We sell teaching kits to schools and need a small wheeled Arduino robot car that pupils build and then run on a desk.
We expect to sell 10,000 a year. We are an electronics assembler.

1. It follows a 15 mm black tape line and shows simple signs toward the front. It obeys a phone over Bluetooth and a 38 kHz infrared remote.
2. It finds obstacles from 5 cm to 2 m away, ahead and anywhere out to 90 degrees on either side, without turning the car.
3. In any position it stays within 160 mm long, 140 mm wide and 145 mm high. It weighs at most 450 g with cells.
4. It can turn round inside a lane 180 mm wide.
5. It drives at 0.1 m/s or more on a level desk, and keeps driving over the 1 mm edge of a mat.
6. It runs for 3 hours on a charge. Schools already own protected 18650 cells (3.7 V, 2.2 Ah, 18.4 mm diameter, 65 to 70 mm long) and charge them outside the product. Changing cells needs no tools.
7. It takes standard UNO shields: board 68.6 x 53.3 mm, header pitch 2.54 mm, rows 48.26 mm apart. It is programmed over USB-C.
8. One switch stops the wheels, even with USB or a wall adapter plugged in.
9. Pupils build it with simple hand tools and no soldering. Plugging the battery lead into the wrong place must not run a motor.
10. Use is indoors and dry.
11. Parts cost should stay under 20 euros a kit, without cells. Our tooling budget covers small tools only, for parts up to about 90 mm.

# The design

**What the limits mean in newtons and watt-hours**

I size the drive for the full 450 g, or 4.4 N. With the heavy cells behind the axle, I estimate that the wheels carry 71 %: 1.6 N each, and 1.3 N on the rear support. A 44 mm tyre at a friction of 1 slips at 1.6 N x 22 mm = 0.035 N m. Lifting a wheel over a 1 mm edge takes 1.6 N x 22 mm x sin 17° = 0.010 N m.

I estimate a mean draw of 5 W, so 3 hours need 15 Wh. One cell holds 3.7 x 2.2 = 8.1 Wh; two hold 16.3 Wh.

**Choices that shape the car**

| Question | Chosen | Rejected | Why it loses |
|---|---|---|---|
| Steering | two driven wheels, two ball casters | steered front axle | 90 mm wheelbase at 35° lock turns on a 128 mm radius; the lane is 180 wide |
| Traction | two motors | four motors | two more motors to pay for, and the tyres scrub in every turn |
| Layout | two decks | one deck | controller 53, cell holder 42, head base 37 and motor clamps 26 make 158 mm before any gap |
| Looking sideways | one ultrasonic sensor on a servo | fixed sensors | a beam about 30° wide needs six boards to cover 180° |
| Decks | routed circuit-board laminate | mouldings | 120 mm is beyond the tooling limit |
| Supply | two cells in series, 7.4 V | one cell | 8.1 Wh lasts 1.6 hours |

**Why the decks are 120 mm round and 40 mm apart**

The controller lies across the rear of the upper deck and the head stands in front of it. The controller's far corner is 55.8 mm from the centre. Below, the holder's rear feet reach 58.8 mm. A 60 mm radius carries both.

Cells leave toward the rear, between the decks. They must pass over the holder's side wall (16.2 mm above the deck) and under the upper deck's screw heads (2.4 mm): 16.2 + 18.4 + 2.4 = 37 mm. A 35 mm standoff would trap them; 40 mm is the next common length.

**Wheels that keep their grip**

The gearmotors lie flat on the lower deck, so the axle is 5 mm above it, 22 mm from the floor. The tyres stand 1.6 mm proud of the loaded casters. The car therefore leans back 1.3° onto the rear ball, and the front ball can rise 1.6 x 104 / 71.5 = 2.3 mm before the wheels lose load (the balls are 104 mm apart, and the axle is 71.5 mm ahead of the rear one). I allow 0.16 mm of scatter for the laminate, 0.3 for the tyre's radius and 0.15 for the casters, 0.61 in all. That leaves 0.99 mm, and the front ball can still rise 1.4 mm. Tyres only 0.9 mm proud would leave it 0.4 mm, too little for the mat's edge. With equal heights, any scatter could leave the car standing on its casters.

Each 200:1 motor is estimated at 0.04 N m rated, above the 0.035 N m at which its tyre slips. A car pushing against a wall spins its wheels and does not stall. At 63 rpm the speed is 63/60 x π x 44 = 145 mm/s. That is at 5 V, about what the bridge and diode leave of 7.4 V.

The hub reaches back over the gearbox, which puts the tyre's middle plane only 4.5 mm beyond the gearbox face. This keeps the load on the plain bushes small.

**A head that turns on its own shaft**

The servo hangs shaft down. Its horn is fixed in the base, so the case turns and carries the sensor. Two bracket halves clamp the case. Taking 24 g at a 30 mm radius, reaching 500°/s in 0.05 s needs about 0.004 N m; the servo gives 0.06 lasting (estimated) and 0.18 at stall.

At ±90° the 45 mm sensor board reaches back to 17.5 mm ahead of the deck's centre. The shield's edge is at 8.3 mm, so they clear. The sensor looks 10° up, which moves the desk's echo further away. An infrared distance sensor would typically cover only 10 to 80 cm.

**Seeing the line**

Three reflex sensors sit 11 mm apart, about 7 mm above the desk. On a 15 mm line, an outer sensor starts to see tape when the car is 3.5 mm off, and the middle one loses it at 7.5 mm. The line is never between sensors.

**One switch, and a battery plug that fits no motor socket**

The motors and servo are fed only from the cells, through a 1.5 A resettable fuse, a reverse-polarity diode and the slide switch. USB and the adapter reach only the logic, radio, sensors and display. A separate regulator feeds the servo, so a stalled servo cannot pull the processor's supply down. The battery plug has three ways with the middle one empty; the motor sockets have two.

**Pieces, materials and processes**

| Pieces | Material | Process | What it asks of the shape |
|---|---|---|---|
| Two decks | FR4, 1.6 mm | drilled and routed | flat; rounded inner corners |
| Motor brackets, hubs, cell holder, head base, head sides | ABS | injection moulded | 1° draft on most walls; slides only in the holder |
| Caster housings and seats | acetal | injection moulded | slippery against steel balls; slides for the housing's windows |
| Tyres | natural rubber | compression moulded | stripped off the core, then stretched 5 % over the hub |
| Link strip, solder tags | nickel-plated brass, 0.3 mm | stamped | flat blanks |
| Circuit boards | FR4 | placed and soldered by us | standard sockets |

Bought parts include gearmotors, servo and horn, balls, standoffs, screws, connectors, radio module, 8 x 8 display block, ultrasonic transducers and contact springs.

**Leads**

Motor and battery leads rise through a slot on the left of the upper deck, the display's through one on the right, and the line sensor's through the middle. The servo and ultrasonic leads arch over the head and keep a slack loop at a tie, which the head draws on as it swings.

**Building and service**

We solder the boards and clinch the holder's contacts. The pupil then works upward:

1. Casters, line sensor, motors, wheels, cell holder, standoffs and display go on the lower deck. The display's tab grips its slot, so it stays upright.
2. The head, infrared board and controller go on the upper deck.
3. The leads are threaded and the deck is screwed down.
4. Shield, plugs and radio follow, and the cells go in last, front one first.

The tools are two cross-head screwdrivers (sizes 0 and 1), a 2 mm hex key for the holder's two screws, a 5.5 mm spanner, and side cutters for the cable ties.

**Check against the brief**

| Need | Verdict |
|---|---|
| 1. Line, signs, phone, remote | functions provided; line sensing in classroom light and radio range to be tested |
| 2. Obstacles | ±90° not shown yet: a horn whose teeth set it up to 9° off centre leaves 81° on one side, and half the beam's estimated width brings that to 96°. The echo at the beam's edge must be measured, and a servo with 200° of travel chosen if it is too weak; 5 cm to 2 m to be tested |
| 3. Size | met: 143 long with the head at its worst angle, about 122 wide over the lead loops, 130 high |
| 3. Mass | met: 369 g |
| 4. 180 mm lane | met: the holder's rear corners sweep about 161 mm |
| 5. Speed | met by calculation at 7.4 V: 0.145 m/s. It falls to 0.1 m/s at about 5.9 V from the cells; the loaded speed near the end of a charge must be worked out, and a faster gear ratio taken if it falls short |
| 5. 1 mm edge | to be tested forwards and backwards, with the thickest laminate, the smallest tyres and the tallest casters: 2.3 mm available at nominal sizes, and 1.4 mm with all three at their limits |
| 6. 3 hours | 16.3 Wh / 5 W = 3.3 h; to be tested, as the draw is an estimate. The controller's VIN asks for 7 V, more than two diodes leave of 7.4 V, so a converter that runs on less must be confirmed first |
| 6. Cells | met: 65 to 70 mm, changed by hand |
| 7. UNO shields, USB-C | met: outline 68.6 x 53.3 mm, rows 50.8 - 2.54 = 48.26 mm apart; the USB-C socket is on the controller's left edge, beside the power jack; another shield takes the motor shield's place, and the car then doesn't drive |
| 8. One switch | met |
| 9. Hand tools, safe battery plug | met |
| 10. Indoors, dry | met; gearboxes are open and unsealed |
| 11. Cost | not costed, so 20 euros isn't shown; prices at 10,000 kits a year must be added up before release. Decks without tools, two plain motors, one ranging sensor and small moulds serve it |
| 11. Tool size | met: the largest moulding is 76.5 mm |

**Weak spots, all accepted but the hub's**

- A ramp whose foot is steeper than 4° lifts the wheels (2.3 mm over the 32.5 mm from axle to front ball); at the worst scatter, 1.4 mm, 2.5° is enough.
- The motors have no encoders, so a straight run depends on the program.
- A wheel held by hand at stall loads the hub's D-bore up to or past what ABS stands. This one I don't accept; it stays open. The hub needs a stronger plastic or a metal insert, sized for the estimated 0.2 N m stall torque, before release. This needs a test.
- The lower deck keeps only 1.15 mm of laminate between each front standoff hole and the wheel notch.
- All motors stalled draw about 2 A, above the fuse's 1.5 A rating; it may trip, and must then cool.
- The head does not tilt, though its sides have the ears for a later tilt servo.

design.py (build123d, millimetres) builds the pieces and their assembly, and ends with product, the parts list, where each made piece names the folder of its shop programs. Its other words: bodies: what moves as one, the first standing still; joins: how the copies of a body hold; joints: a tree, each at 0 in the pose drawn; holds_by: the pair that keeps a setting, or hand, or load; stops: copies that meet at the end of a range; rolls: how it runs on the floor; springs: their two ends; cables: drawn only; order: each copy with the way it comes from, and how far; show: about six seconds of the product at work; along: threaded on before the wire is fixed; yearly: how many are made in a year; spec: the ratings, loads, sizes and flows of such a product; drives: what moves each axis. Part 1 of 3:

FILE: design.py
"""Two-deck desktop robot car: two gearmotors, two ball casters, a panning ultrasonic head and an UNO board stack.
+x is the front, +y the left side, z = 0 the floor."""
from collections import namedtuple
from math import cos, radians, sin, sqrt, tan

from build123d import *


UP = (Align.CENTER, Align.CENTER, Align.MIN)
DOWN = (Align.CENTER, Align.CENTER, Align.MAX)
CUT = Mode.SUBTRACT
FLIP = Rot(0, 180, 0)
SIDES = (1, -1)  # left, right
DRAFT, SHUT_OFF = 1, 3  # degrees; SHUT_OFF where a mould's halves close on each other
M2_HOLE, M3_HOLE, PILOT = 2.2, 3.2, 1.6  # PILOT takes a 2 mm tapping screw
GRID = 2.54
PLAY, ROUTED_PLAY = 0.2, 0.3  # in all, where a part goes into a moulded or a routed opening

# ---------------------------------------------------------------- decks and standoffs
DECK_D, BOARD, THIN_BOARD = 120, 1.6, 1.2
LONG_POST, SHORT_POST = 40, 10
POST_AF, POST_CHAMFER, POST_THREAD, POST_DRILLED, TAP_DRILL = 4.7, 0.4, 6.5, 9, 2.5  # M3
CASTER_HEIGHT = 13.8  # under load; the free ball hangs 0.5 lower in its lip
CASTER_LIFT = 1.6  # the tyres stand proud of the casters, and keep their load until the front ball has risen 2.3, or 1.4 at the worst scatter
LOWER_Z = CASTER_LIFT + CASTER_HEIGHT
LOWER_TOP = LOWER_Z + BOARD
UPPER_Z = LOWER_TOP + LONG_POST
UPPER_TOP = UPPER_Z + BOARD
STACK_Z = UPPER_TOP + SHORT_POST
LONG_POSTS = [(x, s * y) for x, y in ((45, 35), (-27, 47)) for s in SIDES]
NOTCH_X, NOTCH_LENGTH, NOTCH_Y, ROUTER_R = 19, 46.5, 32, 1
SIDE_SLOT_X, SIDE_SLOT_Y, SIDE_SLOT = -3, 46, (20, 7)
MID_SLOT_X, MID_SLOT = 20, (16, 8)
LOW_SLOT_X, LOW_SLOT = -6.5, (16, 6)  # the line sensor's lead
REAR_SLOT_X, REAR_SLOT = -53, (10, 3.2)
SPARE_HOLES = [(27.5, s * 14.5) for s in SIDES]
LEAD_RELIEF_D, EYE_RELIEF, LEAD_RELIEF_SLOT = 7.6, (7, 8), (9, 2.8)  # room for the solder joints of trimmers, reflex sensors and infrared board

# ---------------------------------------------------------------- wheel drives
MOTOR_W, MOTOR_H, GEARBOX_LENGTH, CAN_LENGTH, END_BOSS = 12, 10, 9.1, 15, 1  # GA12-N20 frame
GEAR_PLATE, SHAFT_D, SHAFT_FLAT, SHAFT_LENGTH, TERMINAL_PITCH = 0.8, 3, 2.5, 10, 9
AXLE_X, AXLE_Z = 19.5, LOWER_TOP + MOTOR_H / 2
GEARBOX_Y, TRACK = 39, 87
BRACKET_Y, BRACKET_LENGTH, BRACKET_WALL, BRACKET_HOLES = 26, 12, 1.4, 19
BRACKET_EAR_D, BRACKET_EAR_H, NUT_TRAP_AF, NUT_TRAP_DEPTH, BRACKET_LIP = 7, 9.4, 4.15, 1.8, 0.5
BRACKET_GAP = 0.25  # under its feet, so that the screws draw the saddle down on the motor
BRACKET_Z, SADDLE_H = LOWER_TOP + BRACKET_GAP, MOTOR_H - BRACKET_GAP
TYRE_R, TYRE_W, TYRE_WALL, TYRE_CROWN, TYRE_SHOULDER, TYRE_BORE = AXLE_Z, 19, 2.5, 0.7, 2.5, 26.8  # the bore is drawn as moulded; the hub stretches it 5 %
TYRE_LIP_R, TYRE_BEAD = 15, (4.2, 6.3)  # the beads curl in to the hub, between these distances from the middle plane
GROOVES, GROOVE_W, GROOVE_DEPTH, GROOVE_SLOPE = 20, 1.8, 1.1, 8
GROOVE_LINE = [(-0.9, 10.5), (-0.7, 5), (1.4, 0.4)]  # round the tyre, across it
HUB_D, HUB_WALL, HUB_FACE, HUB_BACK = 28, 1.6, 6, -8  # from the tyre's middle plane
HUB_DISH_D, HUB_DISH, HUB_PAD_D, HUB_BOSS_D, HUB_BOSS_END = 23, 0.3, 6.5, 6.5, -3
HUB_TEETH, HUB_TOOTH_R, HUB_TOOTH_W, HUB_SPOKES, HUB_SPOKE_W = 12, 16.3, 1.4, 6, 1
HUB_PARTING = -TYRE_BEAD[0]
SLIT_W, SLIT_LENGTH = 1, 7.3
RIB_R, RIB_GRIP, RIB_ANGLES = 0.4, 0.1, (45, 110)  # crush ribs that grip the N20's 3 mm D-shaft, on each side of the slit
SLIT_ANGLES = (110, 63)

# ---------------------------------------------------------------- casters
CASTER_X, CASTER_D, CASTER_W, CASTER_HOLES = 52, 16, 22, 15
CASTER_EAR_W, CASTER_EAR_Z, CASTER_LIP_Z, CASTER_WINDOW, CASTER_WINDOW_Z = 6.5, 5.5, 2.2, (2.5, 3.6), 10.2
BALL_D, CASTER_BORE, CASTER_MOUTH, CASTER_PILOT = 11, 11.6, 9.8, 7.2
SMALL_BALL_D, SMALL_BALL_LEAN, SEAT_H, SEAT_BAND, SEAT_GRIP, SEAT_FLAT = 2.5, 30, 3, 2.4, 0.09, 5.2
POCKET_LEAD_IN = 0.3
SMALL_BALL_R = (BALL_D + SMALL_BALL_D) / 2 * sin(radians(SMALL_BALL_LEAN))
SMALL_BALL_Z = BALL_D / 2 + (BALL_D + SMALL_BALL_D) / 2 * cos(radians(SMALL_BALL_LEAN))

# ---------------------------------------------------------------- cell holder, for two 18650 cells
CELL_D, CELL_LENGTH, CELL_PITCH = 18.4, 69, 19.8  # 18650 with its protection board; the bays take 65 to 70
HOLDER_X, HOLDER_W, HOLDER_LENGTH, HOLDER_H, HOLDER_CORNER = -31, 41.5, 76.5, 18.8, 3.5
HOLDER_WALL, HOLDER_END, HOLDER_FOOT, HOLDER_FOOT_D = 1.3, 1.6, 1.2, 9
HOLDER_FILLET, DIVIDER_FILLET = 0.8, 0.4  # inside the end walls, and at the dividers' roots
HOLDER_SIDE_H, HOLDER_SLOT, HOLDER_SLOT_DROP, HOLDER_EDGE = 15, (2.4, 7), 2.5, 0.9
HOLDER_SCALLOP, SCALLOP_SLOPE, SCALLOP_R = (30, 10), 70, 8  # a fingertip gets under the cell
CORNER_FEET, CORNER_FOOT_D = (31, 67), 3  # close to the end walls, so that the deck keeps the springs from bowing the holder
HOLDER_HOLES, DIVIDER_W, DIVIDER_H, DIVIDER_GAP, LINK_GAP = 26, 1.5, 13, 36, 5
LIP_PITCH, LIP_LENGTH, LIP_GRIP, LIP_LAND, LIP_TIP, LIP_ROOT = 42, 8, 0.55, 0.3, 3.3, 1.5  # tip and root count from the cell's axis
HOLDER_FLOOR, HOLDER_RIM = HOLDER_FOOT + HOLDER_WALL, HOLDER_FOOT + HOLDER_SIDE_H
CELL_Z = HOLDER_FLOOR + CELL_D / 2
CONTACT_Y = HOLDER_LENGTH / 2 - HOLDER_END
EYELET_D, EYELET_WALL, EYELET_HEAD_D, EYELET_HEAD = 2.5, 0.3, 4, 0.6  # DIN 7340 B
EYELET_HOLE, EYELET_RING_D, EYELET_RING, EYELET_SPLITS = EYELET_D + PLAY, 8.4, 0.2, 5
PILOT_HOLE, PILOT_ROLL_D = 3.2, 3.1  # the short eyelet's rolled end centres the link in the wall's open hole
STRIP, STRIP_PAD_D, STRIP_W, STRIP_HOLE = 0.3, 11.5, 3, 2.6
TAG_LENGTH, TAG_ANGLE, TAG_HOLE, LEAD_HOLE = 9.7, 45, 0.9, 1.6  # each tag points down to its own lead's hole, on its side of the divider
LEAD_PITCH = CELL_PITCH - 2 * TAG_LENGTH * cos(radians(TAG_ANGLE))
LEAD_Z = CELL_Z - TAG_LENGTH * sin(radians(TAG_ANGLE))
# The coils nest, to two wires high. At 1.45 N/mm the spring presses a cell of 65 with 6 N, and one of 70 with 13 N
SPRING_WIRE, SPRING_BASE_D, SPRING_TIP_D, SPRING_EYE_D, SPRING_TURNS, SPRING_FREE = 0.7, 10.8, 5, 3.3, 4, 11  # diameters on the wire's centre line
SPRING_FITTED = 2 * (CONTACT_Y - STRIP) - EYELET_HEAD - CELL_LENGTH

# ---------------------------------------------------------------- head; its sizes count from the pan axis
PAN_X = 40
BASE_AHEAD, BASE_SIZE, BASE_T, BASE_CORNER, BASE_HOLES = -4, (37, 34), 2.8, 3, (31, 27.5)
RING_D, RING_WALL, RING_H, RING_FLOOR = 22.6, 1.8, 11.3, 1.6
HORN_SPAN, HORN_ARM_W, HORN_ARM_T, HORN_HUB_D, HORN_WEB, HORN_SOCKET = 17, 4.2, 1.5, 7, 1, 2.9
SERVO_SIZE, SERVO_AHEAD = (22.5, 12, 22.5), 5  # SG90
SERVO_FLANGE, SERVO_FLANGE_T, SERVO_FLANGE_Z, SERVO_DOME_D, SERVO_DOME_H = 32.3, 2.5, 4.1, 11.8, 4
SPLINE_D, SPLINE_TEETH, SPLINE_LENGTH = 4.8, 20, 3.2  # SG90 spline
HORN_Z = STACK_Z + BASE_T + RING_FLOOR
SERVO_Z = HORN_Z + HORN_WEB + SPLINE_LENGTH + SERVO_DOME_H
SIDE_FLOOR = 1.9  # under the servo's flanges
SIDE_GAP = 0.4  # between the halves, so that the screws clamp them on the servo
SIDE_Z = SERVO_Z + SERVO_FLANGE_Z - SIDE_FLOOR
SIDE_REAR, SIDE_FRONT, SIDE_BOX_W, SIDE_BOX_H, SIDE_WALL = -12.5, 22.5, 10, 9.2, 2
SIDE_OUT, SIDE_PLATE, SHELF_UNDER, SHELF_CHAMFER, SHELF_SLOPE = 17, 2.4, 7.5, 4, 3
EAR, EAR_R, KNEE = (26.6, 26), 4.8, (11.5, 29)
WINDOW = [(2.5, 13), (16.5, 13), (16.5, 22.3), (11.5, 22.3), (2.5, 15)]
GUSSET_PITCH, GUSSET_W, SIDE_BEVEL = 14.6, 1.4, 0.7
SIDE_SCREW_PITCH, SIDE_SCREW_UP, SIDE_SCREW_SINK = 29, 6.6, 1
TILT_HUB_D, TILT_ARM_LENGTH, TILT_ARM_W, TILT_RIM, TILT_HOLES = 6.8, 12.5, 4.4, 1.2, (7.4, 11)
PEG_D, PEG_H, PEG_COLLAR_D = 4.2, 3, 6.5
RANGER_SIZE, RANGER_TILT, RANGER_TOP, CAN_PITCH, CAN_D, CAN_H = (45, 20), 10, 20.6, 26, 16, 12  # HC-SR04 pattern; it leans on its top edge and on the chips at its back
TIE_WIRE = 1.2
HEAD_POSTS = [(PAN_X + BASE_AHEAD + a * BASE_HOLES[0] / 2, b * BASE_HOLES[1] / 2) for a in SIDES for b in SIDES]

# ---------------------------------------------------------------- boards
UNO_AT = (-45, 33)  # the corner by the power jack
UNO_OUTLINE = [(0, 0), (66.04, 0), (66.04, 2.54), (68.58, 5.08), (68.58, 37.85), (66.04, 40.39), (66.04, 51.82), (64.52, 53.34), (0, 53.34)]  # Arduino UNO
UNO_HOLES = [(13.97, 2.54), (66.04, 7.62), (66.04, 35.56), (14.6, 50.8)]  # Arduino UNO; the last is 0.6 off to clear the screw's head
UNO_ROWS, UNO_D0, UNO_D8, UNO_VIN = (2.54, 50.8), 63.5, 41.66, 45.72  # Arduino UNO headers
SOCKET_H, HEADER_H, PIN_D, PIN_LENGTH, PIN_TAIL = 8.5, 2.5, 0.64, 6, 2.8
DISPLAY_X, DISPLAY_SIZE, DISPLAY_TAB = 46, (32, LONG_POST - ROUTED_PLAY), (7.2, 1.5)
TAB_LEAD_IN, TAB_BITE, TAB_TOP_SLOT = 0.4, 0.08, 2.4  # the lower tab's four corners bite into its slot's round ends, and hold the display upright
TAB_SLOT = BOARD + ROUTED_PLAY
TAB_SLOT_CENTRES = DISPLAY_TAB[0] - 2 * sqrt((TAB_SLOT / 2 + TAB_BITE) ** 2 - (BOARD / 2) ** 2)
BLOCK, BLOCK_T, BLOCK_GAP, BLOCK_ROWS, DOT_PITCH, DOT_D = 32, 7, 1.4, 24, 4, 3
LINE_X, LINE_SIZE, LINE_PITCH, LINE_EYES, LINE_HOLES, LINE_TRIMMERS = 43, (43.5, 35), 11, 4.7, 17.3, 27.5
INFRARED_AT, INFRARED_SIZE, INFRARED_HOLES, INFRARED_HOLE_PITCH = (37.5, 38.5), (28.5, 20), (3, 25.5), 14
RADIO_SIZE, MODULE_SIZE, MODULE_CAN, MODULE_PADS, MODULE_PITCH = (15.6, 36), (13, 27, 0.8), (11.6, 19, 1.6), 13, 1.5
MOTOR_BOARD_SIZE, MOTOR_BOARD_DROP = (14, 12.4), 1.9
SWITCH_SIZE, SWITCH_KNOB, SWITCH_TRAVEL, SWITCH_PITCH = (12.7, 6.6, 7), (3.8, 5), 3.5, 4.7
JACK_SIZE, JACK_AXIS = (9, 14.2, 10.8), 6.3  # DC-005, with narrow pins
USB_SIZE, USB_WALL, USB_DEPTH, USB_TONGUE = (8.94, 7.3, 3.2), 0.3, 5.5, (6.7, 0.7)  # USB-C
JUMPER_BODY, JUMPER_H = (5, 2.4, 6), 13.5
DUPONT_H, ANGLE_SETBACK, ANGLE_RISE = 14, 1.5, GRID / 2  # 2.54 mm right-angle header
TIE_W, TIE_T, TIE_BORE = 2.5, 1, 7.4

Series = namedtuple("Series", "pitch end depth height wall offset pin proud back")
XH = Series(2.5, 2.45, 5.75, 7, 0.8, 0.5, 0.64, 2.8, -2.2)  # JST XH
PH = Series(2, 1.95, 4.5, 6, 0.6, 0.55, 0.5, 2, 1.6)  # JST PH
PH_PAD_Y, SOCKET_FLOOR = 2.85, 1.5


def row(ways, pitch=GRID, y=0):
    return [((k - (ways - 1) / 2) * pitch, y) for k in range(ways)]


def rows(count, ways):
    return [point for y, _ in row(count) for point in row(ways, GRID, y)]


# Pins and drill of each large part; drill 0 is a surface-mounted part.
PINS = {
    **{f"{kind} {n}": (row(n), 1) for kind, sizes in (("Stacking socket", (6, 8, 10)), ("Pin strip", (4, 6, 8)), ("Angle header", (4, 6))) for n in sizes},
    **{f"XH{n} socket": (row(n, XH.pitch), 0.95) for n in (3, 4, 5)},
    **{f"XH{n} side socket": (row(n, XH.pitch), 0.95) for n in (3, 4)},
    **{f"PH{n} side socket": (row(n, PH.pitch, PH_PAD_Y), 0) for n in (2, 3, 5)},
    "Radio socket": (row(4), 1), "Programming header": (rows(3, 2), 1), "Jumper header": (rows(2, 2), 1), "Servo header": (rows(4, 3), 1),
    "Power jack": ([(0, 6.5), (0, 0.5), (4.7, 3.5)], 1.5), "USB socket": ([(s * 4.1, y) for s in (1, -1) for y in (-1.5, 2.6)], 0.9), "Power switch": (row(3, SWITCH_PITCH), 1.4),
    "Transducer": (row(2, 10), 1), "Infrared receiver": (row(3), 0.9),
    "Reflex sensor": ([(-2.75, 1.27), (-2.75, -1.27), (2.75, -1.27), (2.75, 1.27)], 1),
    "LED matrix": (row(8, GRID, -BLOCK_ROWS / 2) + row(8, GRID, BLOCK_ROWS / 2)[::-1], 0.9),
    "Radio module": ([(s * MODULE_SIZE[0] / 2, s * y - 3) for s in (-1, 1) for y, _ in row(MODULE_PADS, MODULE_PITCH)], 0),
}
REFLEX_CLIPS, REFLEX_PEG = [(0, s * 1.9) for s in SIDES], [(-4.65, -2.45)]  # TCRT5000
PEG_HOLES = {"Reflex sensor": [(REFLEX_CLIPS, 2.5), (REFLEX_PEG, 1)]}  # unplated

# Large parts on each board, in the order of soldering: piece, place, angle, and whether it sits on the back.
Seat = namedtuple("Seat", "piece x y angle back", defaults=(0, False))
SEATS = {
    "Controller": {
        "J1": Seat("Stacking socket 8", UNO_VIN - 3.5 * GRID, UNO_ROWS[0]), "J2": Seat("Stacking socket 6", UNO_D0 - 2.5 * GRID, UNO_ROWS[0]),
        "J3": Seat("Stacking socket 8", UNO_D0 - 3.5 * GRID, UNO_ROWS[1], 180), "J4": Seat("Stacking socket 10", UNO_D8 - 4.5 * GRID, UNO_ROWS[1], 180),
        "J5": Seat("Programming header", 64.9, 27.9), "J6": Seat("Power jack", 3.9, 7.6, -90),
        "J7": Seat("USB socket", 3.15, 19, -90)},
    "Motor shield": {
        "J1": Seat("Pin strip 6", UNO_VIN - 2.5 * GRID, UNO_ROWS[0], 180, True), "J2": Seat("Pin strip 6", UNO_D0 - 2.5 * GRID, UNO_ROWS[0], 180, True),
        "J3": Seat("Pin strip 8", UNO_D0 - 3.5 * GRID, UNO_ROWS[1], 0, True), "J4": Seat("Pin strip 8", UNO_D8 - 3.5 * GRID, UNO_ROWS[1], 0, True),
        "J5": Seat("PH3 side socket", 5.2, 6.7, -90),  # the battery's plug has a third, empty way, so that it fits no motor socket
        **{f"J{6 + k}": Seat("PH2 side socket", 5.2, 18.4 + 9.3 * k, -90) for k in range(4)},
        **{f"J{10 + k}": Seat("Jumper header", 13.5, 22 + 3 * GRID * k) for k in range(4)},
        **{f"J{14 + k}": Seat("XH3 socket", 28.5 + 7.8 * k, 43.4, 90) for k in range(3)},
        "J17": Seat("XH5 socket", 54.9, 41, 90), "J18": Seat("XH4 socket", 45.5, 25.6, 90), "J19": Seat("XH4 socket", 54.9, 25.6, 90),
        "J20": Seat("Radio socket", 63.5, 43, 90), "J21": Seat("Servo header", 64.2, 25.6), "J22": Seat("Pin strip 4", 62.9, 15.8),
        "SW1": Seat("Power switch", 20.3, 3.8)},
    "Display board": {"J1": Seat("Angle header 4", 9, -14.6, 90, True), "DS1": Seat("LED matrix", 0, 0, 90)},  # the header is soldered first: the block covers its joints
    "Line sensor board": {**{f"U{2 + k}": Seat("Reflex sensor", LINE_EYES, y, 90) for k, (y, _) in enumerate(row(3, LINE_PITCH))}, "J1": Seat("PH5 side socket", 38.2, 0, 90)},
    "Infrared board": {"U1": Seat("Infrared receiver", 9, 0, -90), "J1": Seat("XH3 side socket", 23, 0, 90)},
    "Ultrasonic board": {"LS1": Seat("Transducer", CAN_PITCH / 2, 0, 90), "MK1": Seat("Transducer", -CAN_PITCH / 2, 0, 90), "J1": Seat("XH4 side socket", 0, 5.6, 180)},
    "Radio board": {"A1": Seat("Radio module", 0, 22), "J1": Seat("Angle header 6", 0, ANGLE_SETBACK, 180, True)},
    "Motor board A": {"J1": Seat("PH2 side socket", -1.8, 5.7, -90)},
    "Motor board B": {"J1": Seat("PH2 side socket", 1.8, 5.7, 90)},
}
THICKNESS = {name: THIN_BOARD if name in ("Radio board", "Motor board A", "Motor board B") else BOARD for name in SEATS}

# ---------------------------------------------------------------- places
MOTORS = [Pos(AXLE_X, s * GEARBOX_Y, AXLE_Z) * Rot(0, 0, 90 + 90 * s) * Rot(90, 0, 0) for s in SIDES]
WHEEL_TURNS = [Rot(0, 0, 180 - SLIT_ANGLES[0]), Rot(0, 0, SLIT_ANGLES[1])]
CASTERS = [Pos(s * CASTER_X, 0, CASTER_LIFT) * Rot(0, 0, 45) for s in SIDES]
HOLDER = Pos(HOLDER_X, 0, LOWER_TOP)
HEAD_SIDE = Pos(PAN_X, 0, SIDE_Z) * Rot(90, 0, 0)
RANGER = Location(Plane((PAN_X + SIDE_FRONT - (SIDE_OUT - SIDE_PLATE) * tan(radians(DRAFT)), 0, SIDE_Z + RANGER_TOP), (0, 1, 0),
                        (cos(radians(RANGER_TILT)), 0, sin(radians(RANGER_TILT))))) * Pos(0, -RANGER_SIZE[1] / 2)
UNO = Pos(*UNO_AT, STACK_Z) * Rot(0, 0, -90)
SHIELD = UNO * Pos(0, 0, BOARD + SOCKET_H + HEADER_H)
PLACES = {
    "Controller": UNO, "Motor shield": SHIELD, "Ultrasonic board": RANGER,
    "Display board": Location(Plane((DISPLAY_X, 0, LOWER_TOP + DISPLAY_SIZE[1] / 2), (0, 1, 0), (1, 0, 0))),
    "Line sensor board": Pos(LINE_X, 0, LOWER_Z) * FLIP,
    "Infrared board": Pos(*INFRARED_AT, UPPER_TOP) * Rot(0, 0, 180),
    "Radio board": SHIELD * Pos(*SEATS["Motor shield"]["J20"][1:3], BOARD + SOCKET_H + HEADER_H) * Rot(0, 0, 90) * Rot(90, 0, 0) * Pos(0, 0, GRID / 2),
    **{name: motor * Pos(0, 0, -GEARBOX_LENGTH - CAN_LENGTH - END_BOSS) * FLIP for name, motor in zip(("Motor board A", "Motor board B"), MOTORS)},
}


def on_board(board, ref):
    """A large part's place in its board's own frame."""
    seat = SEATS[board][ref]
    place = Pos(seat.x, seat.y, 0 if seat.back else THICKNESS[board]) * Rot(0, 0, seat.angle)
    return place * FLIP if seat.back else place


def pins_of(board, ref):
    return plan(on_board(board, ref), PINS[SEATS[board][ref].piece][0])


def seated(board, ref):
    return PLACES[board] * on_board(board, ref)


def plan(place, points):
    """Points of a piece as they lie over what carries it."""
    return [tuple((place * Pos(*point)).position)[:2] for point in points]


UNO_POSTS = plan(UNO, UNO_HOLES)
LINE_MOUNTS = [(LINE_HOLES, s * LINE_PITCH) for s in SIDES]
INFRARED_MOUNTS = [(INFRARED_HOLES[0], s * INFRARED_HOLE_PITCH / 2) for s in SIDES]
LINE_SCREWS, INFRARED_SCREWS = plan(PLACES["Line sensor board"], LINE_MOUNTS), plan(PLACES["Infrared board"], INFRARED_MOUNTS)
BRACKET_SCREWS = [(AXLE_X + a * BRACKET_HOLES / 2, s * BRACKET_Y) for s in SIDES for a in SIDES]
CASTER_SCREWS = [(s * CASTER_X, a * CASTER_HOLES / 2) for s in SIDES for a in SIDES]
HOLDER_SCREWS = [(HOLDER_X, s * HOLDER_HOLES / 2) for s in SIDES]
SIDE_SCREWS = [(SERVO_AHEAD + s * SIDE_SCREW_PITCH / 2, SIDE_SCREW_UP) for s in SIDES]


# ================================================================ decks and boards
def deck_blank():
    """What both decks share: the disc and the standoffs' holes."""
    with BuildSketch() as deck:
        Circle(DECK_D / 2)
        with Locations(LONG_POSTS):
            Circle(M3_HOLE / 2, mode=CUT)
    return deck.sketch


def lower_deck_outline():
    blank = deck_blank()
    with BuildSketch() as deck:
        add(blank)
        with Locations([(NOTCH_X, s * (NOTCH_Y + DECK_D / 4)) for s in SIDES]):
            RectangleRounded(NOTCH_LENGTH, DECK_D / 2, ROUTER_R, mode=CUT)
        with Locations(HOLDER_SCREWS + LINE_SCREWS):
            Circle(M3_HOLE / 2, mode=CUT)
        with Locations(BRACKET_SCREWS + CASTER_SCREWS):
            Circle(M2_HOLE / 2, mode=CUT)
        with Locations([(LINE_X - LINE_TRIMMERS, y) for y, _ in row(3, LINE_PITCH)]):
            Circle(LEAD_RELIEF_D / 2, mode=CUT)
        with Locations([(LINE_X - LINE_EYES, y) for y, _ in row(3, LINE_PITCH)]):
            RectangleRounded(*EYE_RELIEF, ROUTER_R, mode=CUT)
        with Locations((LOW_SLOT_X, 0)):
            SlotOverall(*LOW_SLOT, rotation=90, mode=CUT)
        with Locations((DISPLAY_X + BOARD / 2, 0)):
            SlotCenterToCenter(TAB_SLOT_CENTRES, TAB_SLOT, rotation=90, mode=CUT)
    return deck.sketch


def upper_deck_outline():
    blank = deck_blank()
    with BuildSketch() as deck:
        add(blank)
        with Locations(HEAD_POSTS + UNO_POSTS + INFRARED_SCREWS + SPARE_HOLES):
            Circle(M3_HOLE / 2, mode=CUT)
        with Locations([(SIDE_SLOT_X, s * SIDE_SLOT_Y) for s in SIDES]):
            SlotOverall(*SIDE_SLOT, mode=CUT)
        for x, size in ((MID_SLOT_X, MID_SLOT), (REAR_SLOT_X, REAR_SLOT)):
            with Locations((x, 0)):
                SlotOverall(*size, rotation=90, mode=CUT)
        with Locations(plan(PLACES["Infrared board"], [seat[1:3] for seat in SEATS["Infrared board"].values()])):
            SlotOverall(*LEAD_RELIEF_SLOT, rotation=90, mode=CUT)
        with Locations((DISPLAY_X + BOARD / 2, 0)):
            SlotCenterToCenter(DISPLAY_TAB[0], TAB_TOP_SLOT, rotation=90, mode=CUT)
    return deck.sketch


def controller_outline(holes=UNO_HOLES):
    with BuildSketch() as board:
        Polygon(*UNO_OUTLINE, align=None)
        fillet(board.vertices().group_by(Axis.X)[0], ROUTER_R)
        with Locations(holes):
            Circle(M3_HOLE / 2, mode=CUT)
    return board.sketch


def shield_outline():
    """The switch stands where the first hole would be."""
    return controller_outline(UNO_HOLES[1:])


def display_outline():
    with BuildSketch() as board:
        RectangleRounded(*DISPLAY_SIZE, ROUTER_R)
        Rectangle(DISPLAY_TAB[0], DISPLAY_SIZE[1] + 2 * DISPLAY_TAB[1])
        chamfer(board.vertices().group_by(Axis.Y)[0] + board.vertices().group_by(Axis.Y)[-1], TAB_LEAD_IN)
        with Locations([(a * (DISPLAY_TAB[0] / 2 + 0.6), b * DISPLAY_SIZE[1] / 2) for a in SIDES for b in SIDES]):
            Circle(0.6, mode=CUT)  # reliefs, so that the routed shoulders seat
    return board.sketch


def line_sensor_outline():
    with BuildSketch() as board:
        RectangleRounded(*LINE_SIZE, 2, align=(Align.MIN, Align.CENTER))
        with Locations(LINE_MOUNTS):
            Circle(M3_HOLE / 2, mode=CUT)
    return board.sketch


def infrared_outline():
    with BuildSketch() as board:
        RectangleRounded(*INFRARED_SIZE, ROUTER_R, align=(Align.MIN, Align.CENTER))
        with Locations([(x, y) for x in INFRARED_HOLES for _, y in INFRARED_MOUNTS]):
            Circle(M3_HOLE / 2, mode=CUT)
    return board.sketch


def ultrasonic_outline():
    with BuildSketch() as board:
        Rectangle(*RANGER_SIZE)
        with GridLocations(RANGER_SIZE[0] - 3.6, RANGER_SIZE[1] - 3.6, 2, 2):
            Circle(0.8, mode=CUT)
    return board.sketch


def radio_outline():
    with BuildSketch() as board:
        Rectangle(*RADIO_SIZE, align=(Align.CENTER, Align.MIN))
    return board.sketch


def motor_board_outline():
    with BuildSketch() as board:
        with Locations((0, -MOTOR_BOARD_DROP)):
            RectangleRounded(*MOTOR_BOARD_SIZE, ROUTER_R, align=(Align.CENTER, Align.MIN))
    return board.sketch


def bare_board(outline, name=None, terminals=()):
    """A routed laminate, drilled for the pins, clips and pegs of its large parts."""
    drilled = [(plan(on_board(name, ref), points), drill) for ref, seat in SEATS.get(name, {}).items() for points, drill in (PINS[seat.piece], *PEG_HOLES.get(seat.piece, ()))] + list(terminals)
    with BuildPart() as board:
        with BuildSketch():
            add(outline)
            for points, drill in drilled:
                if drill:
                    with Locations(points):
                        Circle(drill / 2, mode=CUT)
        extrude(amount=THICKNESS.get(name, BOARD))
    return board.part


MOTOR_TERMINALS = (row(2, TERMINAL_PITCH), 1.2)


def make_lower_deck():
    return bare_board(lower_deck_outline())


def make_upper_deck():
    return bare_board(upper_deck_outline())


def make_controller():
    return bare_board(controller_outline(), "Controller")


def make_motor_shield():
    return bare_board(shield_outline(), "Motor shield")


def make_display_board():
    return bare_board(display_outline(), "Display board")


def make_line_sensor_board():
    return bare_board(line_sensor_outline(), "Line sensor board")


def make_infrared_board():
    return bare_board(infrared_outline(), "Infrared board")


def make_ultrasonic_board():
    return bare_board(ultrasonic_outline(), "Ultrasonic board")


def make_radio_board():
    return bare_board(radio_outline(), "Radio board")


def make_motor_board_a():
    return bare_board(motor_board_outline(), "Motor board A", [MOTOR_TERMINALS])


def make_motor_board_b():
    return bare_board(motor_board_outline(), "Motor board B", [MOTOR_TERMINALS])


# ================================================================ wheels
def d_section():
    """The N20's D-shaft; the flat looks toward -x."""
    with BuildSketch() as section:
        Circle(SHAFT_D / 2)
        split(bisect_by=Plane.YZ.offset(SHAFT_D / 2 - SHAFT_FLAT))
    return section.sketch


def make_hub():
    """z points outward from the tyre's middle plane."""
    under_face = HUB_FACE - HUB_DISH - HUB_WALL
    bore = d_section()
    with BuildPart() as hub:
        # rim, and the teeth that lie between the tyre's beads
        for end in (HUB_BACK, HUB_FACE):
            with BuildSketch(Plane.XY.offset(HUB_PARTING)):
                Circle(HUB_D / 2 + (HUB_FACE - HUB_PARTING) * tan(radians(DRAFT)))
            extrude(amount=end - HUB_PARTING, taper=DRAFT)
        fillet(hub.edges().sort_by(Axis.Z)[-1], 0.5)
        with BuildSketch(Plane.XY.offset(HUB_PARTING)):
            with PolarLocations(HUB_TOOTH_R - 1.5, HUB_TEETH):
                Rectangle(3, HUB_TOOTH_W)
        extrude(amount=-2 * HUB_PARTING, taper=DRAFT)
        # hollow for the gearbox, with spokes and the shaft's boss
        with BuildSketch(Plane.XY.offset(HUB_BACK)):
            Circle(HUB_D / 2 - HUB_WALL + 0.3)
        extrude(amount=under_face - HUB_BACK, taper=DRAFT, mode=CUT)
        fillet(hub.edges(Select.LAST).sort_by(Axis.Z)[-1], 0.6)
        with BuildSketch(Plane.XY.offset(under_face)):
            Circle(HUB_BOSS_D / 2)
        extrude(amount=HUB_BOSS_END - under_face, taper=DRAFT)
        with BuildSketch(Plane.XY.offset(under_face)):
            with PolarLocations((HUB_D / 2 - 1 + 2.5) / 2, HUB_SPOKES, start_angle=180 / HUB_SPOKES):
                Rectangle(HUB_D / 2 - 1 - 2.5, HUB_SPOKE_W)
        extrude(amount=-4 * HUB_SPOKE_W, taper=DRAFT)
        # dished face
        with BuildSketch(Plane.XZ):
            Polygon((HUB_PAD_D / 2, HUB_FACE), (HUB_PAD_D / 2 + 1.5, HUB_FACE - HUB_DISH), (HUB_DISH_D / 2 - 1.5, HUB_FACE - HUB_DISH), (HUB_DISH_D / 2, HUB_FACE), align=None)
        revolve(axis=Axis.Z, mode=CUT)
        # D-bore with its ribs and lead-in, and the slit that lets it spring
        with BuildSketch(Plane.XY.offset(HUB_BOSS_END)):
            add(bore)
            with Locations([Rot(0, 0, s * angle) * Pos(SHAFT_D / 2 - RIB_GRIP + RIB_R, 0) for angle in RIB_ANGLES for s in SIDES]):
                Circle(RIB_R, mode=CUT)
        extrude(amount=HUB_FACE - HUB_BOSS_END, mode=CUT)
        with BuildSketch(Plane.XY.offset(HUB_FACE)):
            Rectangle(SLIT_LENGTH, SLIT_W, align=(Align.MIN, Align.CENTER))
        extrude(amount=HUB_BOSS_END - HUB_FACE, taper=-DRAFT, mode=CUT)
        with Locations((0, 0, HUB_BOSS_END)):
            Cone(SHAFT_D / 2 + 0.4, SHAFT_D / 2 - 0.6, 2, align=UP, mode=CUT)
    return hub.part


def tyre_hollow():
    """The room between the beads and under the tread"""
    side = [(0, TYRE_BEAD[0]), (TYRE_LIP_R + 0.3, TYRE_BEAD[0]), (TYRE_LIP_R + 1.5, TYRE_W / 2 - TYRE_WALL), (TYRE_R - TYRE_WALL - 0.4, TYRE_W / 2 - TYRE_WALL)]
    with BuildPart() as hollow:
        with BuildSketch(Plane.XZ) as section:
            Polygon(*side, *[(r, -z) for r, z in side[::-1]], align=None)
            fillet(section.vertices().filter_by_position(Axis.X, 1, TYRE_R), 1)
        revolve(axis=Axis.Z)
    return hollow.part


def make_tyre():
    half, hollow = TYRE_W / 2, tyre_hollow()
    with BuildPart(mode=Mode.PRIVATE) as groove:
        with BuildSketch(Plane((TYRE_R - GROOVE_DEPTH, 0, 0), (0, 1, 0), (cos(radians(GROOVE_SLOPE)), 0, sin(radians(GROOVE_SLOPE))))):
            with BuildLine(mode=Mode.PRIVATE) as line:
                ThreePointArc(*GROOVE_LINE)
            SlotArc(line.line.edge(), GROOVE_W)
        extrude(amount=3)
    other_side = mirror(groove.part, Plane.XY)
    with BuildPart() as tyre:
        with BuildSketch(Plane.XZ) as section:
            with BuildLine():
                crown = ThreePointArc((TYRE_R - TYRE_CROWN, -half), (TYRE_R, 0), (TYRE_R - TYRE_CROWN, half))
                Polyline(crown @ 1, (TYRE_LIP_R, half), (TYRE_BORE / 2, TYRE_BEAD[1]), (TYRE_BORE / 2, -TYRE_BEAD[1]), (TYRE_LIP_R, -half), crown @ 0)
            make_face()
            fillet(section.vertices().group_by(Axis.X)[-1], TYRE_SHOULDER)
            fillet(section.vertices().group_by(Axis.X)[1], 2)
        revolve(axis=Axis.Z)
        add(hollow, mode=CUT)
        for cutter, start in ((groove.part, 4.5), (other_side, 4.5 + 180 / GROOVES)):
            with PolarLocations(0, GROOVES, start_angle=start):
                add(cutter, mode=CUT)
    return tyre.part


def make_motor_bracket():
    """Its feet are at z = 0; the wheel is toward +y."""
    plate_y = GEARBOX_Y - GEARBOX_LENGTH - BRACKET_Y
    with BuildPart() as bracket:
        with BuildSketch(Plane.XZ) as arch:
            Trapezoid(MOTOR_W + 2 * BRACKET_WALL + 0.5, SADDLE_H + BRACKET_WALL, 90 - DRAFT, align=(Align.CENTER, Align.MIN))
            fillet(arch.vertices().group_by(Axis.Y)[-1], 2)
        extrude(amount=BRACKET_LENGTH / 2, both=True)
        with BuildSketch(Plane.YZ):
            Trapezoid(BRACKET_LENGTH, SADDLE_H + BRACKET_WALL, 90 - SHUT_OFF, align=(Align.CENTER, Align.MIN))
        extrude(amount=MOTOR_W, both=True, mode=Mode.INTERSECT)
        with BuildSketch():
            SlotCenterToCenter(BRACKET_HOLES, BRACKET_EAR_D)
        extrude(amount=BRACKET_EAR_H, taper=DRAFT)
        # saddle for the can, and a groove and lip for the gearbox's rear plate
        lean, groove = SADDLE_H * tan(radians(DRAFT)), (plate_y - PLAY / 2, plate_y + GEAR_PLATE + PLAY / 2)
        for start, end, roof, corner in ((-BRACKET_LENGTH, groove[0], SADDLE_H, 2), (*groove, SADDLE_H, 0), (groove[1], BRACKET_LENGTH, SADDLE_H - BRACKET_LIP, 0)):
            with BuildSketch(Plane.XZ.offset(-start)) as tunnel:
                Trapezoid(MOTOR_W + PLAY + 2 * lean, roof, 90 - DRAFT, align=(Align.CENTER, Align.MIN))
                if corner:
                    chamfer(tunnel.vertices().group_by(Axis.Y)[-1], corner)
            extrude(amount=start - end, mode=CUT)
        with Locations(row(2, BRACKET_HOLES)):
            Cone(M2_HOLE / 2, M2_HOLE / 2 + 0.1, BRACKET_EAR_H, align=UP, mode=CUT)
        with BuildSketch(Plane.XY.offset(BRACKET_EAR_H)):
            with Locations(row(2, BRACKET_HOLES)):
                RegularPolygon(NUT_TRAP_AF / 2, 6, major_radius=False, rotation=30)
        extrude(amount=-NUT_TRAP_DEPTH, mode=CUT)
    return bracket.part


# ================================================================ casters
def caster_bore():
    """The ball's room: a lip below, and a seat without draft at the top"""
    seat, lip = CASTER_HEIGHT - SEAT_BAND, CASTER_LIP_Z + 1.6
    with BuildPart() as bore:
        with BuildSketch(Plane.XZ):
            Polygon((0, CASTER_LIP_Z), (CASTER_MOUTH / 2, CASTER_LIP_Z), (CASTER_MOUTH / 2, CASTER_LIP_Z + 0.3), (CASTER_BORE / 2 - (seat - lip) * tan(radians(DRAFT)), lip),
                    (CASTER_BORE / 2, seat), (CASTER_BORE / 2, CASTER_HEIGHT), (0, CASTER_HEIGHT), align=None)
        revolve(axis=Axis.Z)
    return bore.part


def make_caster_housing():
    """z = 0 is the foot of the ball; the ears lie on the diagonal, the windows on the axes."""
    bore = caster_bore()
    with BuildPart() as housing:
        with BuildSketch(Plane.XY.offset(CASTER_HEIGHT)):
            Circle(CASTER_D / 2)
        extrude(amount=CASTER_LIP_Z - CASTER_HEIGHT, taper=DRAFT)
        chamfer(housing.edges().sort_by(Axis.Z)[0], 1.4)
        with BuildSketch(Plane.XY.offset(CASTER_HEIGHT)):
            SlotOverall(CASTER_W, CASTER_EAR_W, rotation=45)
        extrude(amount=CASTER_EAR_Z - CASTER_HEIGHT, taper=DRAFT)
        add(bore, mode=CUT)
        with Locations((0, 0, CASTER_HEIGHT)):
            with PolarLocations(CASTER_HOLES / 2, 2, start_angle=45):
                Cone(PILOT / 2 - 0.06, PILOT / 2 + 0.06, CASTER_PILOT, align=DOWN, mode=CUT)
        with Locations((0, 0, CASTER_WINDOW_Z)):
            with PolarLocations(CASTER_D / 2, 4):
                Box(6, *CASTER_WINDOW, mode=CUT)
    return housing.part


def make_caster_seat():
    """Keeps four small balls on top of the large one. Its press fit holds it only until the deck shuts it in"""
    with BuildPart() as seat:
        with Locations((0, 0, CASTER_HEIGHT)):
            Cylinder((CASTER_BORE + SEAT_GRIP) / 2, SEAT_H, align=DOWN)
        chamfer(seat.edges().sort_by(Axis.Z)[0], SEAT_H - SEAT_BAND, 0.4)
        split(bisect_by=Plane.YZ.offset(SEAT_FLAT), keep=Keep.BOTTOM)  # for the gate
        with Locations((0, 0, BALL_D / 2)):
            Sphere(BALL_D / 2 + 2 * PLAY, mode=CUT)
        Cylinder(1, CASTER_HEIGHT, align=UP, mode=CUT)
        with PolarLocations(SMALL_BALL_R - PLAY / 2, 4, start_angle=45):
            pocket = (SMALL_BALL_D + PLAY) / 2
            Cylinder(pocket, SMALL_BALL_Z + SMALL_BALL_D / 2, align=UP, mode=CUT)
            with Locations((0, 0, CASTER_HEIGHT - SEAT_H)):
                Cone(pocket + POCKET_LEAD_IN, pocket, POCKET_LEAD_IN, align=UP, mode=CUT)
    return seat.part


# ================================================================ cell holder
def holder_pocket():
    """The room between the walls."""
    lean = tan(radians(DRAFT))
    with BuildPart() as pocket:
        with BuildSketch(Plane.XY.offset(HOLDER_FLOOR)):
            Rectangle(HOLDER_W - 2 * HOLDER_WALL - 2 * (HOLDER_RIM - HOLDER_FLOOR) * lean, 2 * CONTACT_Y - CELL_D * lean)
        extrude(amount=HOLDER_H, taper=-DRAFT)
        fillet(pocket.edges().group_by(Axis.Z)[0].filter_by(Axis.Y), HOLDER_CORNER - HOLDER_WALL)
        ends = pocket.faces().sort_by(Axis.Y)
        fillet([edge for end in (ends[0], ends[-1]) for edge in end.edges().sort_by(Axis.Z)[:-1]], HOLDER_FILLET)
    return pocket.part


def holder_side_relief():
    """What lies above the side walls, with the scallop for a fingertip."""
    with BuildPart() as relief:
        with BuildSketch(Plane.YZ) as outline:
            with Locations((0, HOLDER_RIM)):
                Trapezoid(2 * (CONTACT_Y + (HOLDER_RIM + HOLDER_H - CELL_Z) * tan(radians(DRAFT))), HOLDER_H, 90 - DRAFT, rotation=180, align=(Align.CENTER, Align.MAX))
                Trapezoid(*HOLDER_SCALLOP, SCALLOP_SLOPE, rotation=180, align=(Align.CENTER, Align.MIN))
            fillet(outline.vertices().group_by(Axis.Y)[0], SCALLOP_R)
        extrude(amount=HOLDER_W, both=True)
    return relief.part


def under_lips():
    """The room under the four lips, down through the floor, from where the mould forms them"""
    wall, tip, root, top = HOLDER_W / 2 - HOLDER_WALL - PLAY / 4, (CELL_PITCH + CELL_D) / 2 - LIP_GRIP, CELL_Z + LIP_ROOT, CELL_Z + LIP_TIP
    shut = top * tan(radians(SHUT_OFF))
    side = [(wall + root * tan(radians(DRAFT / 2)), 0), (wall, root), (tip, top), (tip - 1, top), (tip - 1 - shut, 0)]
    with BuildPart() as room:
        with BuildSketch(Plane.XZ):
            Polygon(*side, align=None)
            mirror(about=Plane.YZ)
        extrude(amount=HOLDER_LENGTH / 2, both=True)
        with BuildSketch(Plane.YZ):
            with Locations(row(2, LIP_PITCH)):
                Trapezoid(LIP_LENGTH + 2 * PLAY + 2 * shut, top, 90 - SHUT_OFF, align=(Align.CENTER, Align.MIN))
        extrude(amount=HOLDER_W, both=True, mode=Mode.INTERSECT)
    return room.part


def make_cell_holder():
    top, lean = HOLDER_FOOT + HOLDER_H, tan(radians(DRAFT))
    wall, tip = HOLDER_W / 2 - HOLDER_WALL, (CELL_PITCH + CELL_D) / 2 - LIP_GRIP
    pocket, relief, windows = holder_pocket(), holder_side_relief(), under_lips()
    with BuildPart() as holder:
        with BuildSketch(Plane.XZ) as section:
            side = [(HOLDER_W / 2 - HOLDER_SIDE_H * lean, HOLDER_FOOT), (HOLDER_W / 2, HOLDER_RIM), (HOLDER_W / 2 - (top - HOLDER_RIM) * lean, top)]
            Polygon(*side, *[(-x, z) for x, z in side[::-1]], align=None)
            fillet(section.vertices().group_by(Axis.Y)[0] + section.vertices().group_by(Axis.Y)[-1], HOLDER_CORNER)
        extrude(amount=HOLDER_LENGTH / 2, both=True)
        fillet(holder.edges().group_by(Axis.Y)[0] + holder.edges().group_by(Axis.Y)[-1], HOLDER_EDGE)
        add(pocket, mode=CUT)
        add(relief, mode=CUT)
        # lips that reach over the cells; the side walls spring aside as a cell goes in
        for y, _ in row(2, LIP_PITCH):
            with BuildSketch(Plane.XZ.offset(y)):
                Polygon((tip, CELL_Z), (wall + PLAY, CELL_Z), (wall + PLAY, HOLDER_RIM), (wall, HOLDER_RIM), (tip, CELL_Z + LIP_TIP + LIP_LAND), align=None)
                mirror(about=Plane.YZ)
            extrude(amount=LIP_LENGTH / 2, both=True)
        add(windows, mode=CUT)
        # dividers: one runs into the end wall between the two terminals, and the other lets the link pass
        for start, end in ((DIVIDER_GAP / 2, CONTACT_Y + HOLDER_END / 2), (LINK_GAP - CONTACT_Y, -DIVIDER_GAP / 2)):
            with BuildSketch(Plane.XY.offset(HOLDER_FLOOR)):
                with Locations((0, (start + end) / 2)):
                    Rectangle(DIVIDER_W, end - start)
            extrude(amount=DIVIDER_H, taper=DRAFT / 2)
            flanks = holder.faces().filter_by(lambda face: face.bounding_box().size.X < 2 * DIVIDER_W and abs(face.normal_at().Z) < 0.1)
            flanks = flanks.filter_by_position(Axis.X, -DIVIDER_W, DIVIDER_W).filter_by_position(Axis.Y, start, end)
            roots = flanks.edges().filter_by(lambda edge: edge.center().Z < HOLDER_FLOOR + HOLDER_FILLET or abs(edge.center().Y) > CONTACT_Y - HOLDER_FILLET)
            fillet(roots, DIVIDER_FILLET)
        # feet, countersunk for ISO 10642 M3
        with GridLocations(0, HOLDER_HOLES, 1, 2):
            Cylinder(HOLDER_FOOT_D / 2, HOLDER_FOOT, align=UP)
        with GridLocations(*CORNER_FEET, 2, 2):
            Cylinder(CORNER_FOOT_D / 2, HOLDER_FOOT, align=UP)
        with Locations([(0, y, HOLDER_FLOOR) for _, y in HOLDER_SCREWS]):
            CounterSinkHole(M3_HOLE / 2, 3.36, 4, 90)
        # end walls: eyelet holes and the rings round them; on the right a slot and the link's pilot hole, on the left a hole for each lead
        for s, holes, size in ((1, [(-CELL_PITCH / 2, CELL_Z)], PILOT_HOLE), (-1, row(2, LEAD_PITCH, LEAD_Z), LEAD_HOLE)):
            end = Plane.XZ.offset(s * HOLDER_LENGTH / 2)
            with BuildSketch(end):
                with Locations(row(2, CELL_PITCH, CELL_Z)):
                    Circle(EYELET_HOLE / 2)
                with Locations(holes):
                    Circle(size / 2)
                if s > 0:
                    with Locations((0, CELL_Z - HOLDER_SLOT_DROP)):
                        Rectangle(*HOLDER_SLOT)
            extrude(amount=-s * (HOLDER_END + 0.5), mode=CUT)
            with BuildSketch(end):
                with Locations(row(2, CELL_PITCH, CELL_Z)):
                    Circle(EYELET_RING_D / 2)
            extrude(amount=-s * EYELET_RING, mode=CUT)
    return holder.part


def make_link_strip():
    """Joins the cells in series"""
    with BuildPart() as strip:
        with BuildSketch() as blank:
            Rectangle(CELL_PITCH, STRIP_W)
            with Locations(row(2, CELL_PITCH)):
                Circle(STRIP_PAD_D / 2)
            fillet(blank.vertices().filter_by_position(Axis.X, -CELL_PITCH / 2, CELL_PITCH / 2), 0.5)
            with Locations(row(2, CELL_PITCH)):
                Circle(STRIP_HOLE / 2, mode=CUT)
        extrude(amount=STRIP)
    return strip.part


def make_solder_tag():
    """A battery lead is soldered into its small hole before it goes into the holder"""
    with BuildPart() as tag:
        with BuildSketch() as blank:
            SlotCenterPoint((TAG_LENGTH / 2, 0), (TAG_LENGTH, 0), STRIP_W)
            Circle(STRIP_PAD_D / 2)
            fillet(blank.vertices().filter_by_position(Axis.X, 0, STRIP_PAD_D / 2), 0.5)
            Circle(STRIP_HOLE / 2, mode=CUT)
            with Locations((TAG_LENGTH, 0)):
                Circle(TAG_HOLE / 2, mode=CUT)
        extrude(amount=STRIP)
    return tag.part


# ================================================================ head
def horn_outline(play=0):
    with BuildSketch() as cross:
        Circle(HORN_HUB_D / 2 + 0.6 + play)
        for angle in (0, 90):
            SlotOverall(HORN_SPAN + 2 * play, HORN_ARM_W + 2 * play, rotation=angle)
    return cross.sketch

def make_head_base():
    """The pan axis is z."""
    recess = horn_outline(PLAY / 2)
    with BuildPart() as base:
        with BuildSketch():
            with Locations((BASE_AHEAD, 0)):
                RectangleRounded(*BASE_SIZE, BASE_CORNER)
        extrude(amount=BASE_T, taper=1)
        fillet(base.edges().group_by(Axis.Z)[-1], 0.4)
        with Locations([(x - PAN_X, y) for x, y in HEAD_POSTS]):
            Cylinder(M3_HOLE / 2, BASE_T, align=UP, mode=CUT)
        with BuildSketch(Plane.XY.offset(BASE_T)):
            Circle(RING_D / 2)
        extrude(amount=RING_H - BASE_T, taper=DRAFT)
        fillet(base.edges(Select.LAST).filter_by(GeomType.CIRCLE).sort_by_distance((0, 0, BASE_T))[0], 0.5)
        with BuildSketch(Plane.XY.offset(RING_H)):
            Circle(RING_D / 2 - RING_WALL)
        extrude(amount=BASE_T + RING_FLOOR + HORN_ARM_T - RING_H, taper=DRAFT, mode=CUT)
        # the horn's recess, the screw's hole and the coring underneath
        with BuildSketch(Plane.XY.offset(BASE_T + RING_FLOOR)):
            add(recess)
        extrude(amount=HORN_ARM_T, mode=CUT)
        with BuildSketch():
            Circle(RING_D / 2 - RING_WALL)
        extrude(amount=BASE_T, taper=2, mode=CUT)
        Cylinder(M2_HOLE / 2, RING_H, align=UP, mode=CUT)
    return base.part


def above_shelf():
    """The room inside a head side, above the servo's box."""
    inner, fold = SIDE_OUT - SIDE_PLATE, SIDE_OUT - SHELF_CHAMFER - 0.7
    shelf = SIDE_BOX_H + fold * tan(radians(SHELF_SLOPE))
    with BuildPart() as room:
        with BuildSketch(Plane.ZY):
            Polygon((0, SIDE_BOX_H), (fold, shelf), (inner, shelf + inner - fold), (inner, 60), (0, 60), align=None)
        extrude(amount=60, both=True)
    return room.part


def servo_room():
    """Notch for the servo's body, slot for its flanges, and the coring behind them"""
    length, width, _ = SERVO_SIZE
    lean = width / 2 * tan(radians(DRAFT))
    with BuildPart() as room:
        with BuildSketch():
            with Locations((SERVO_AHEAD, 0)):
                Rectangle(length + 2 * lean + PLAY, 2 * SIDE_BOX_H + 4)
        extrude(amount=width / 2, taper=DRAFT)
        with BuildSketch():
            with Locations((SERVO_AHEAD, SIDE_FLOOR - lean - PLAY / 2)):
                Rectangle(SERVO_FLANGE + 2 * lean + PLAY, SERVO_FLANGE_T + 2 * lean + PLAY, align=(Align.CENTER, Align.MIN))
                Rectangle(length + 2 * lean + PLAY, SHELF_UNDER - SIDE_FLOOR, align=(Align.CENTER, Align.MIN))
        extrude(amount=SIDE_BOX_W - SIDE_WALL, taper=DRAFT)
    return room.part


def head_side():
    """What both halves share. x forward, y up, z outward from the head's middle plane."""
    inside, pocket = above_shelf(), servo_room()
    with BuildPart() as side:
        with BuildSketch() as outline:
            with BuildLine():
                ear = CenterArc(EAR, EAR_R, -90, 186)
                Polyline(ear @ 1, KNEE, (SIDE_REAR, SIDE_BOX_H + 1), (SIDE_REAR, 0), (SIDE_FRONT, 0), (SIDE_FRONT, EAR[1] - EAR_R), ear @ 0)
            make_face()
            fillet(outline.vertices().group_by(Axis.Y)[0], 2.5)
            fillet(outline.vertices().sort_by_distance(KNEE)[0], 4)
            fillet(outline.vertices().sort_by_distance((SIDE_FRONT, EAR[1] - EAR_R))[0], 0.6)
        extrude(amount=SIDE_OUT, taper=DRAFT)
        # the bevel down the plate's sloping edge
        slope = side.faces().sort_by(Axis.Z)[-1].edges().sort_by_distance(((SIDE_REAR + KNEE[0]) / 2, (SIDE_BOX_H + KNEE[1]) / 2, SIDE_OUT))[0]
        with BuildSketch(Plane(slope @ 0.5, (0, 0, 1), slope % 0.5)):
            RegularPolygon(SIDE_BEVEL, 4)
        extrude(amount=slope.length, both=True, mode=CUT)
        add(inside, mode=CUT)
        # the step in under the shelf, and its two gussets
        step = SIDE_OUT - SHELF_CHAMFER
        with BuildSketch(Plane.ZY):
            Polygon((SIDE_BOX_W, -1), (SIDE_OUT, -1), (SIDE_OUT, SHELF_UNDER + SHELF_CHAMFER), (step, SHELF_UNDER), (SIDE_BOX_W, SHELF_UNDER), align=None)
        extrude(amount=60, both=True, mode=CUT)
        for x, _ in row(2, GUSSET_PITCH):
            with BuildSketch(Plane.ZY.offset(-SERVO_AHEAD - x)):
                Polygon((SIDE_BOX_W, SHELF_UNDER - 3), (step, SHELF_UNDER), (SIDE_BOX_W, SHELF_UNDER), align=None)
            extrude(amount=GUSSET_W / 2, both=True)
        with BuildSketch(Plane.XY.offset(SIDE_OUT - SIDE_PLATE)) as window:
            Polygon(*WINDOW, align=None)
            fillet(window.vertices(), 1)
        extrude(amount=SIDE_PLATE, taper=-5, mode=CUT)
        add(pocket, mode=CUT)
        split(bisect_by=Plane.XY.offset(SIDE_GAP / 2))
    return side.part


def make_right_head_side():
    """Has the ear for a tilt servo's horn, and the pilots for the two screws."""
    half = head_side()
    arm = (EAR[0] - TILT_ARM_LENGTH / 2, EAR[1])
    with BuildPart() as side:
        add(half)
        with BuildSketch(Plane.XY.offset(SIDE_OUT)):
            with Locations(EAR):
                Circle(EAR_R - 0.4)
            with Locations(arm):
                SlotCenterToCenter(TILT_ARM_LENGTH, TILT_ARM_W + 2)
        extrude(amount=TILT_RIM)
        with BuildSketch(Plane.XY.offset(SIDE_OUT + TILT_RIM)):
            with Locations(arm):
                SlotCenterToCenter(TILT_ARM_LENGTH, TILT_ARM_W)
        extrude(amount=-TILT_RIM - 0.3, mode=CUT)
        with BuildSketch(Plane.XY.offset(SIDE_OUT + TILT_RIM)):
            with Locations(EAR):
                Circle(TILT_HUB_D / 2)
            with Locations([(EAR[0] - x, EAR[1]) for x in TILT_HOLES]):
                Circle(0.7)
        extrude(amount=-TILT_RIM - SIDE_PLATE, taper=DRAFT, mode=CUT)
        with Locations(SIDE_SCREWS):
            Cylinder(PILOT / 2, SIDE_BOX_W - SIDE_WALL, align=UP, mode=CUT)
    return side.part


def make_left_head_side():
    """Has the peg for a tilt pivot, and takes the screws' heads."""
    half = mirror(head_side(), Plane.XY)
    with BuildPart() as side:
        add(half)
        with Locations((*EAR, -SIDE_OUT)):
            Cylinder(PEG_COLLAR_D / 2, 0.6, align=DOWN)
            Cylinder(PEG_D / 2, PEG_H, align=DOWN)
        chamfer(side.edges().sort_by(Axis.Z)[0], 0.4)
        with Locations((*EAR, SIDE_PLATE - SIDE_OUT)):
            Cylinder(1, SIDE_PLATE + 0.5, align=DOWN, mode=CUT)  # coring
        with BuildSketch(Plane.XY.offset(SIDE_SCREW_SINK - SIDE_BOX_W)):
            with Locations(SIDE_SCREWS):
                Circle(M2_HOLE / 2)
        extrude(amount=SIDE_BOX_W - SIDE_SCREW_SINK, taper=-DRAFT, mode=CUT)
        with BuildSketch(Plane.XY.offset(SIDE_SCREW_SINK - SIDE_BOX_W)):
            with Locations(SIDE_SCREWS):
                Circle(2)
        extrude(amount=SIDE_BOX_W - SIDE_OUT - SIDE_SCREW_SINK, taper=-DRAFT, mode=CUT)
    return side.part


# ================================================================ bought: drives
def make_gearmotor_can():
    """GA12-N20: the shaft is +z, the gearbox's face z = 0."""
    rear = -GEARBOX_LENGTH - CAN_LENGTH
    with BuildPart() as can:
        with BuildSketch(Plane.XY.offset(rear)):
            Circle(MOTOR_W / 2)
            Rectangle(MOTOR_W, MOTOR_H, mode=Mode.INTERSECT)
        extrude(amount=CAN_LENGTH)
        with Locations((0, 0, rear)):
            Cylinder(2, END_BOSS, align=DOWN)
            with Locations(MOTOR_TERMINALS[0]):
                Box(0.3, 1.1, END_BOSS + THIN_BOARD + 0.6, align=DOWN)
        with BuildSketch(Plane.XZ.offset(-MOTOR_H / 2)):
            with Locations(row(2, 3.4, rear + CAN_LENGTH / 2)):
                SlotOverall(6, 1, rotation=90)
        extrude(amount=0.2, mode=CUT)
    return can.part


def make_gearmotor_gearbox():
    """Three plates on two pillars, with the compound gears on their pins; the teeth are left off"""
    middle = -GEARBOX_LENGTH / 2
    with BuildPart() as gearbox:
        for z in (-GEAR_PLATE, middle - GEAR_PLATE / 2, -GEARBOX_LENGTH):
            with BuildSketch(Plane.XY.offset(z)):
                RectangleRounded(MOTOR_W, MOTOR_H, 1)
            extrude(amount=GEAR_PLATE)
        with Locations([(s * 4, s * 3) for s in SIDES]):
            Cylinder(1.2, GEARBOX_LENGTH, align=DOWN)
        with Locations([(s * 3, -s * 2) for s in SIDES]):
            Cylinder(0.5, GEARBOX_LENGTH, align=DOWN)
            with Locations((0, 0, middle - 1), (0, 0, middle - 2.6)):
                Cylinder(2.3, 0.7)
            with Locations((0, 0, middle - 1.8)):
                Cylinder(1, 1)
        with Locations((3, -2, middle / 2)):
            Cylinder(0.9, 2.4)
        Cylinder(2, 1, align=UP)
        with Locations((0, 0, middle)):
            Cylinder(SHAFT_D / 2 + 0.02, 10, align=UP, mode=CUT)
        with Locations(row(2, 9)):
            Cylinder(0.8, GEAR_PLATE, align=DOWN, mode=CUT)
    return gearbox.part


def make_gearmotor_shaft():
    section = d_section()
    with BuildPart() as shaft:
        with BuildSketch():
            add(section)
        extrude(amount=SHAFT_LENGTH)
        chamfer(shaft.edges().group_by(Axis.Z)[-1], 0.2)
        with Locations((0, 0, 1.2)):
            Cylinder(SHAFT_D / 2, 1.15 + GEARBOX_LENGTH / 2, align=DOWN)
        with Locations((0, 0, -GEAR_PLATE - 0.05)):
            Cylinder(2.6, 1.5, align=DOWN)  # output gear
    return shaft.part


def spline_section():
    with BuildSketch() as section:
        corners = [(SPLINE_D / 2 - 0.2 * (k % 2), radians(180 * k / SPLINE_TEETH)) for k in range(2 * SPLINE_TEETH)]
        Polygon(*[(r * cos(a), r * sin(a)) for r, a in corners], align=None)
    return section.sketch
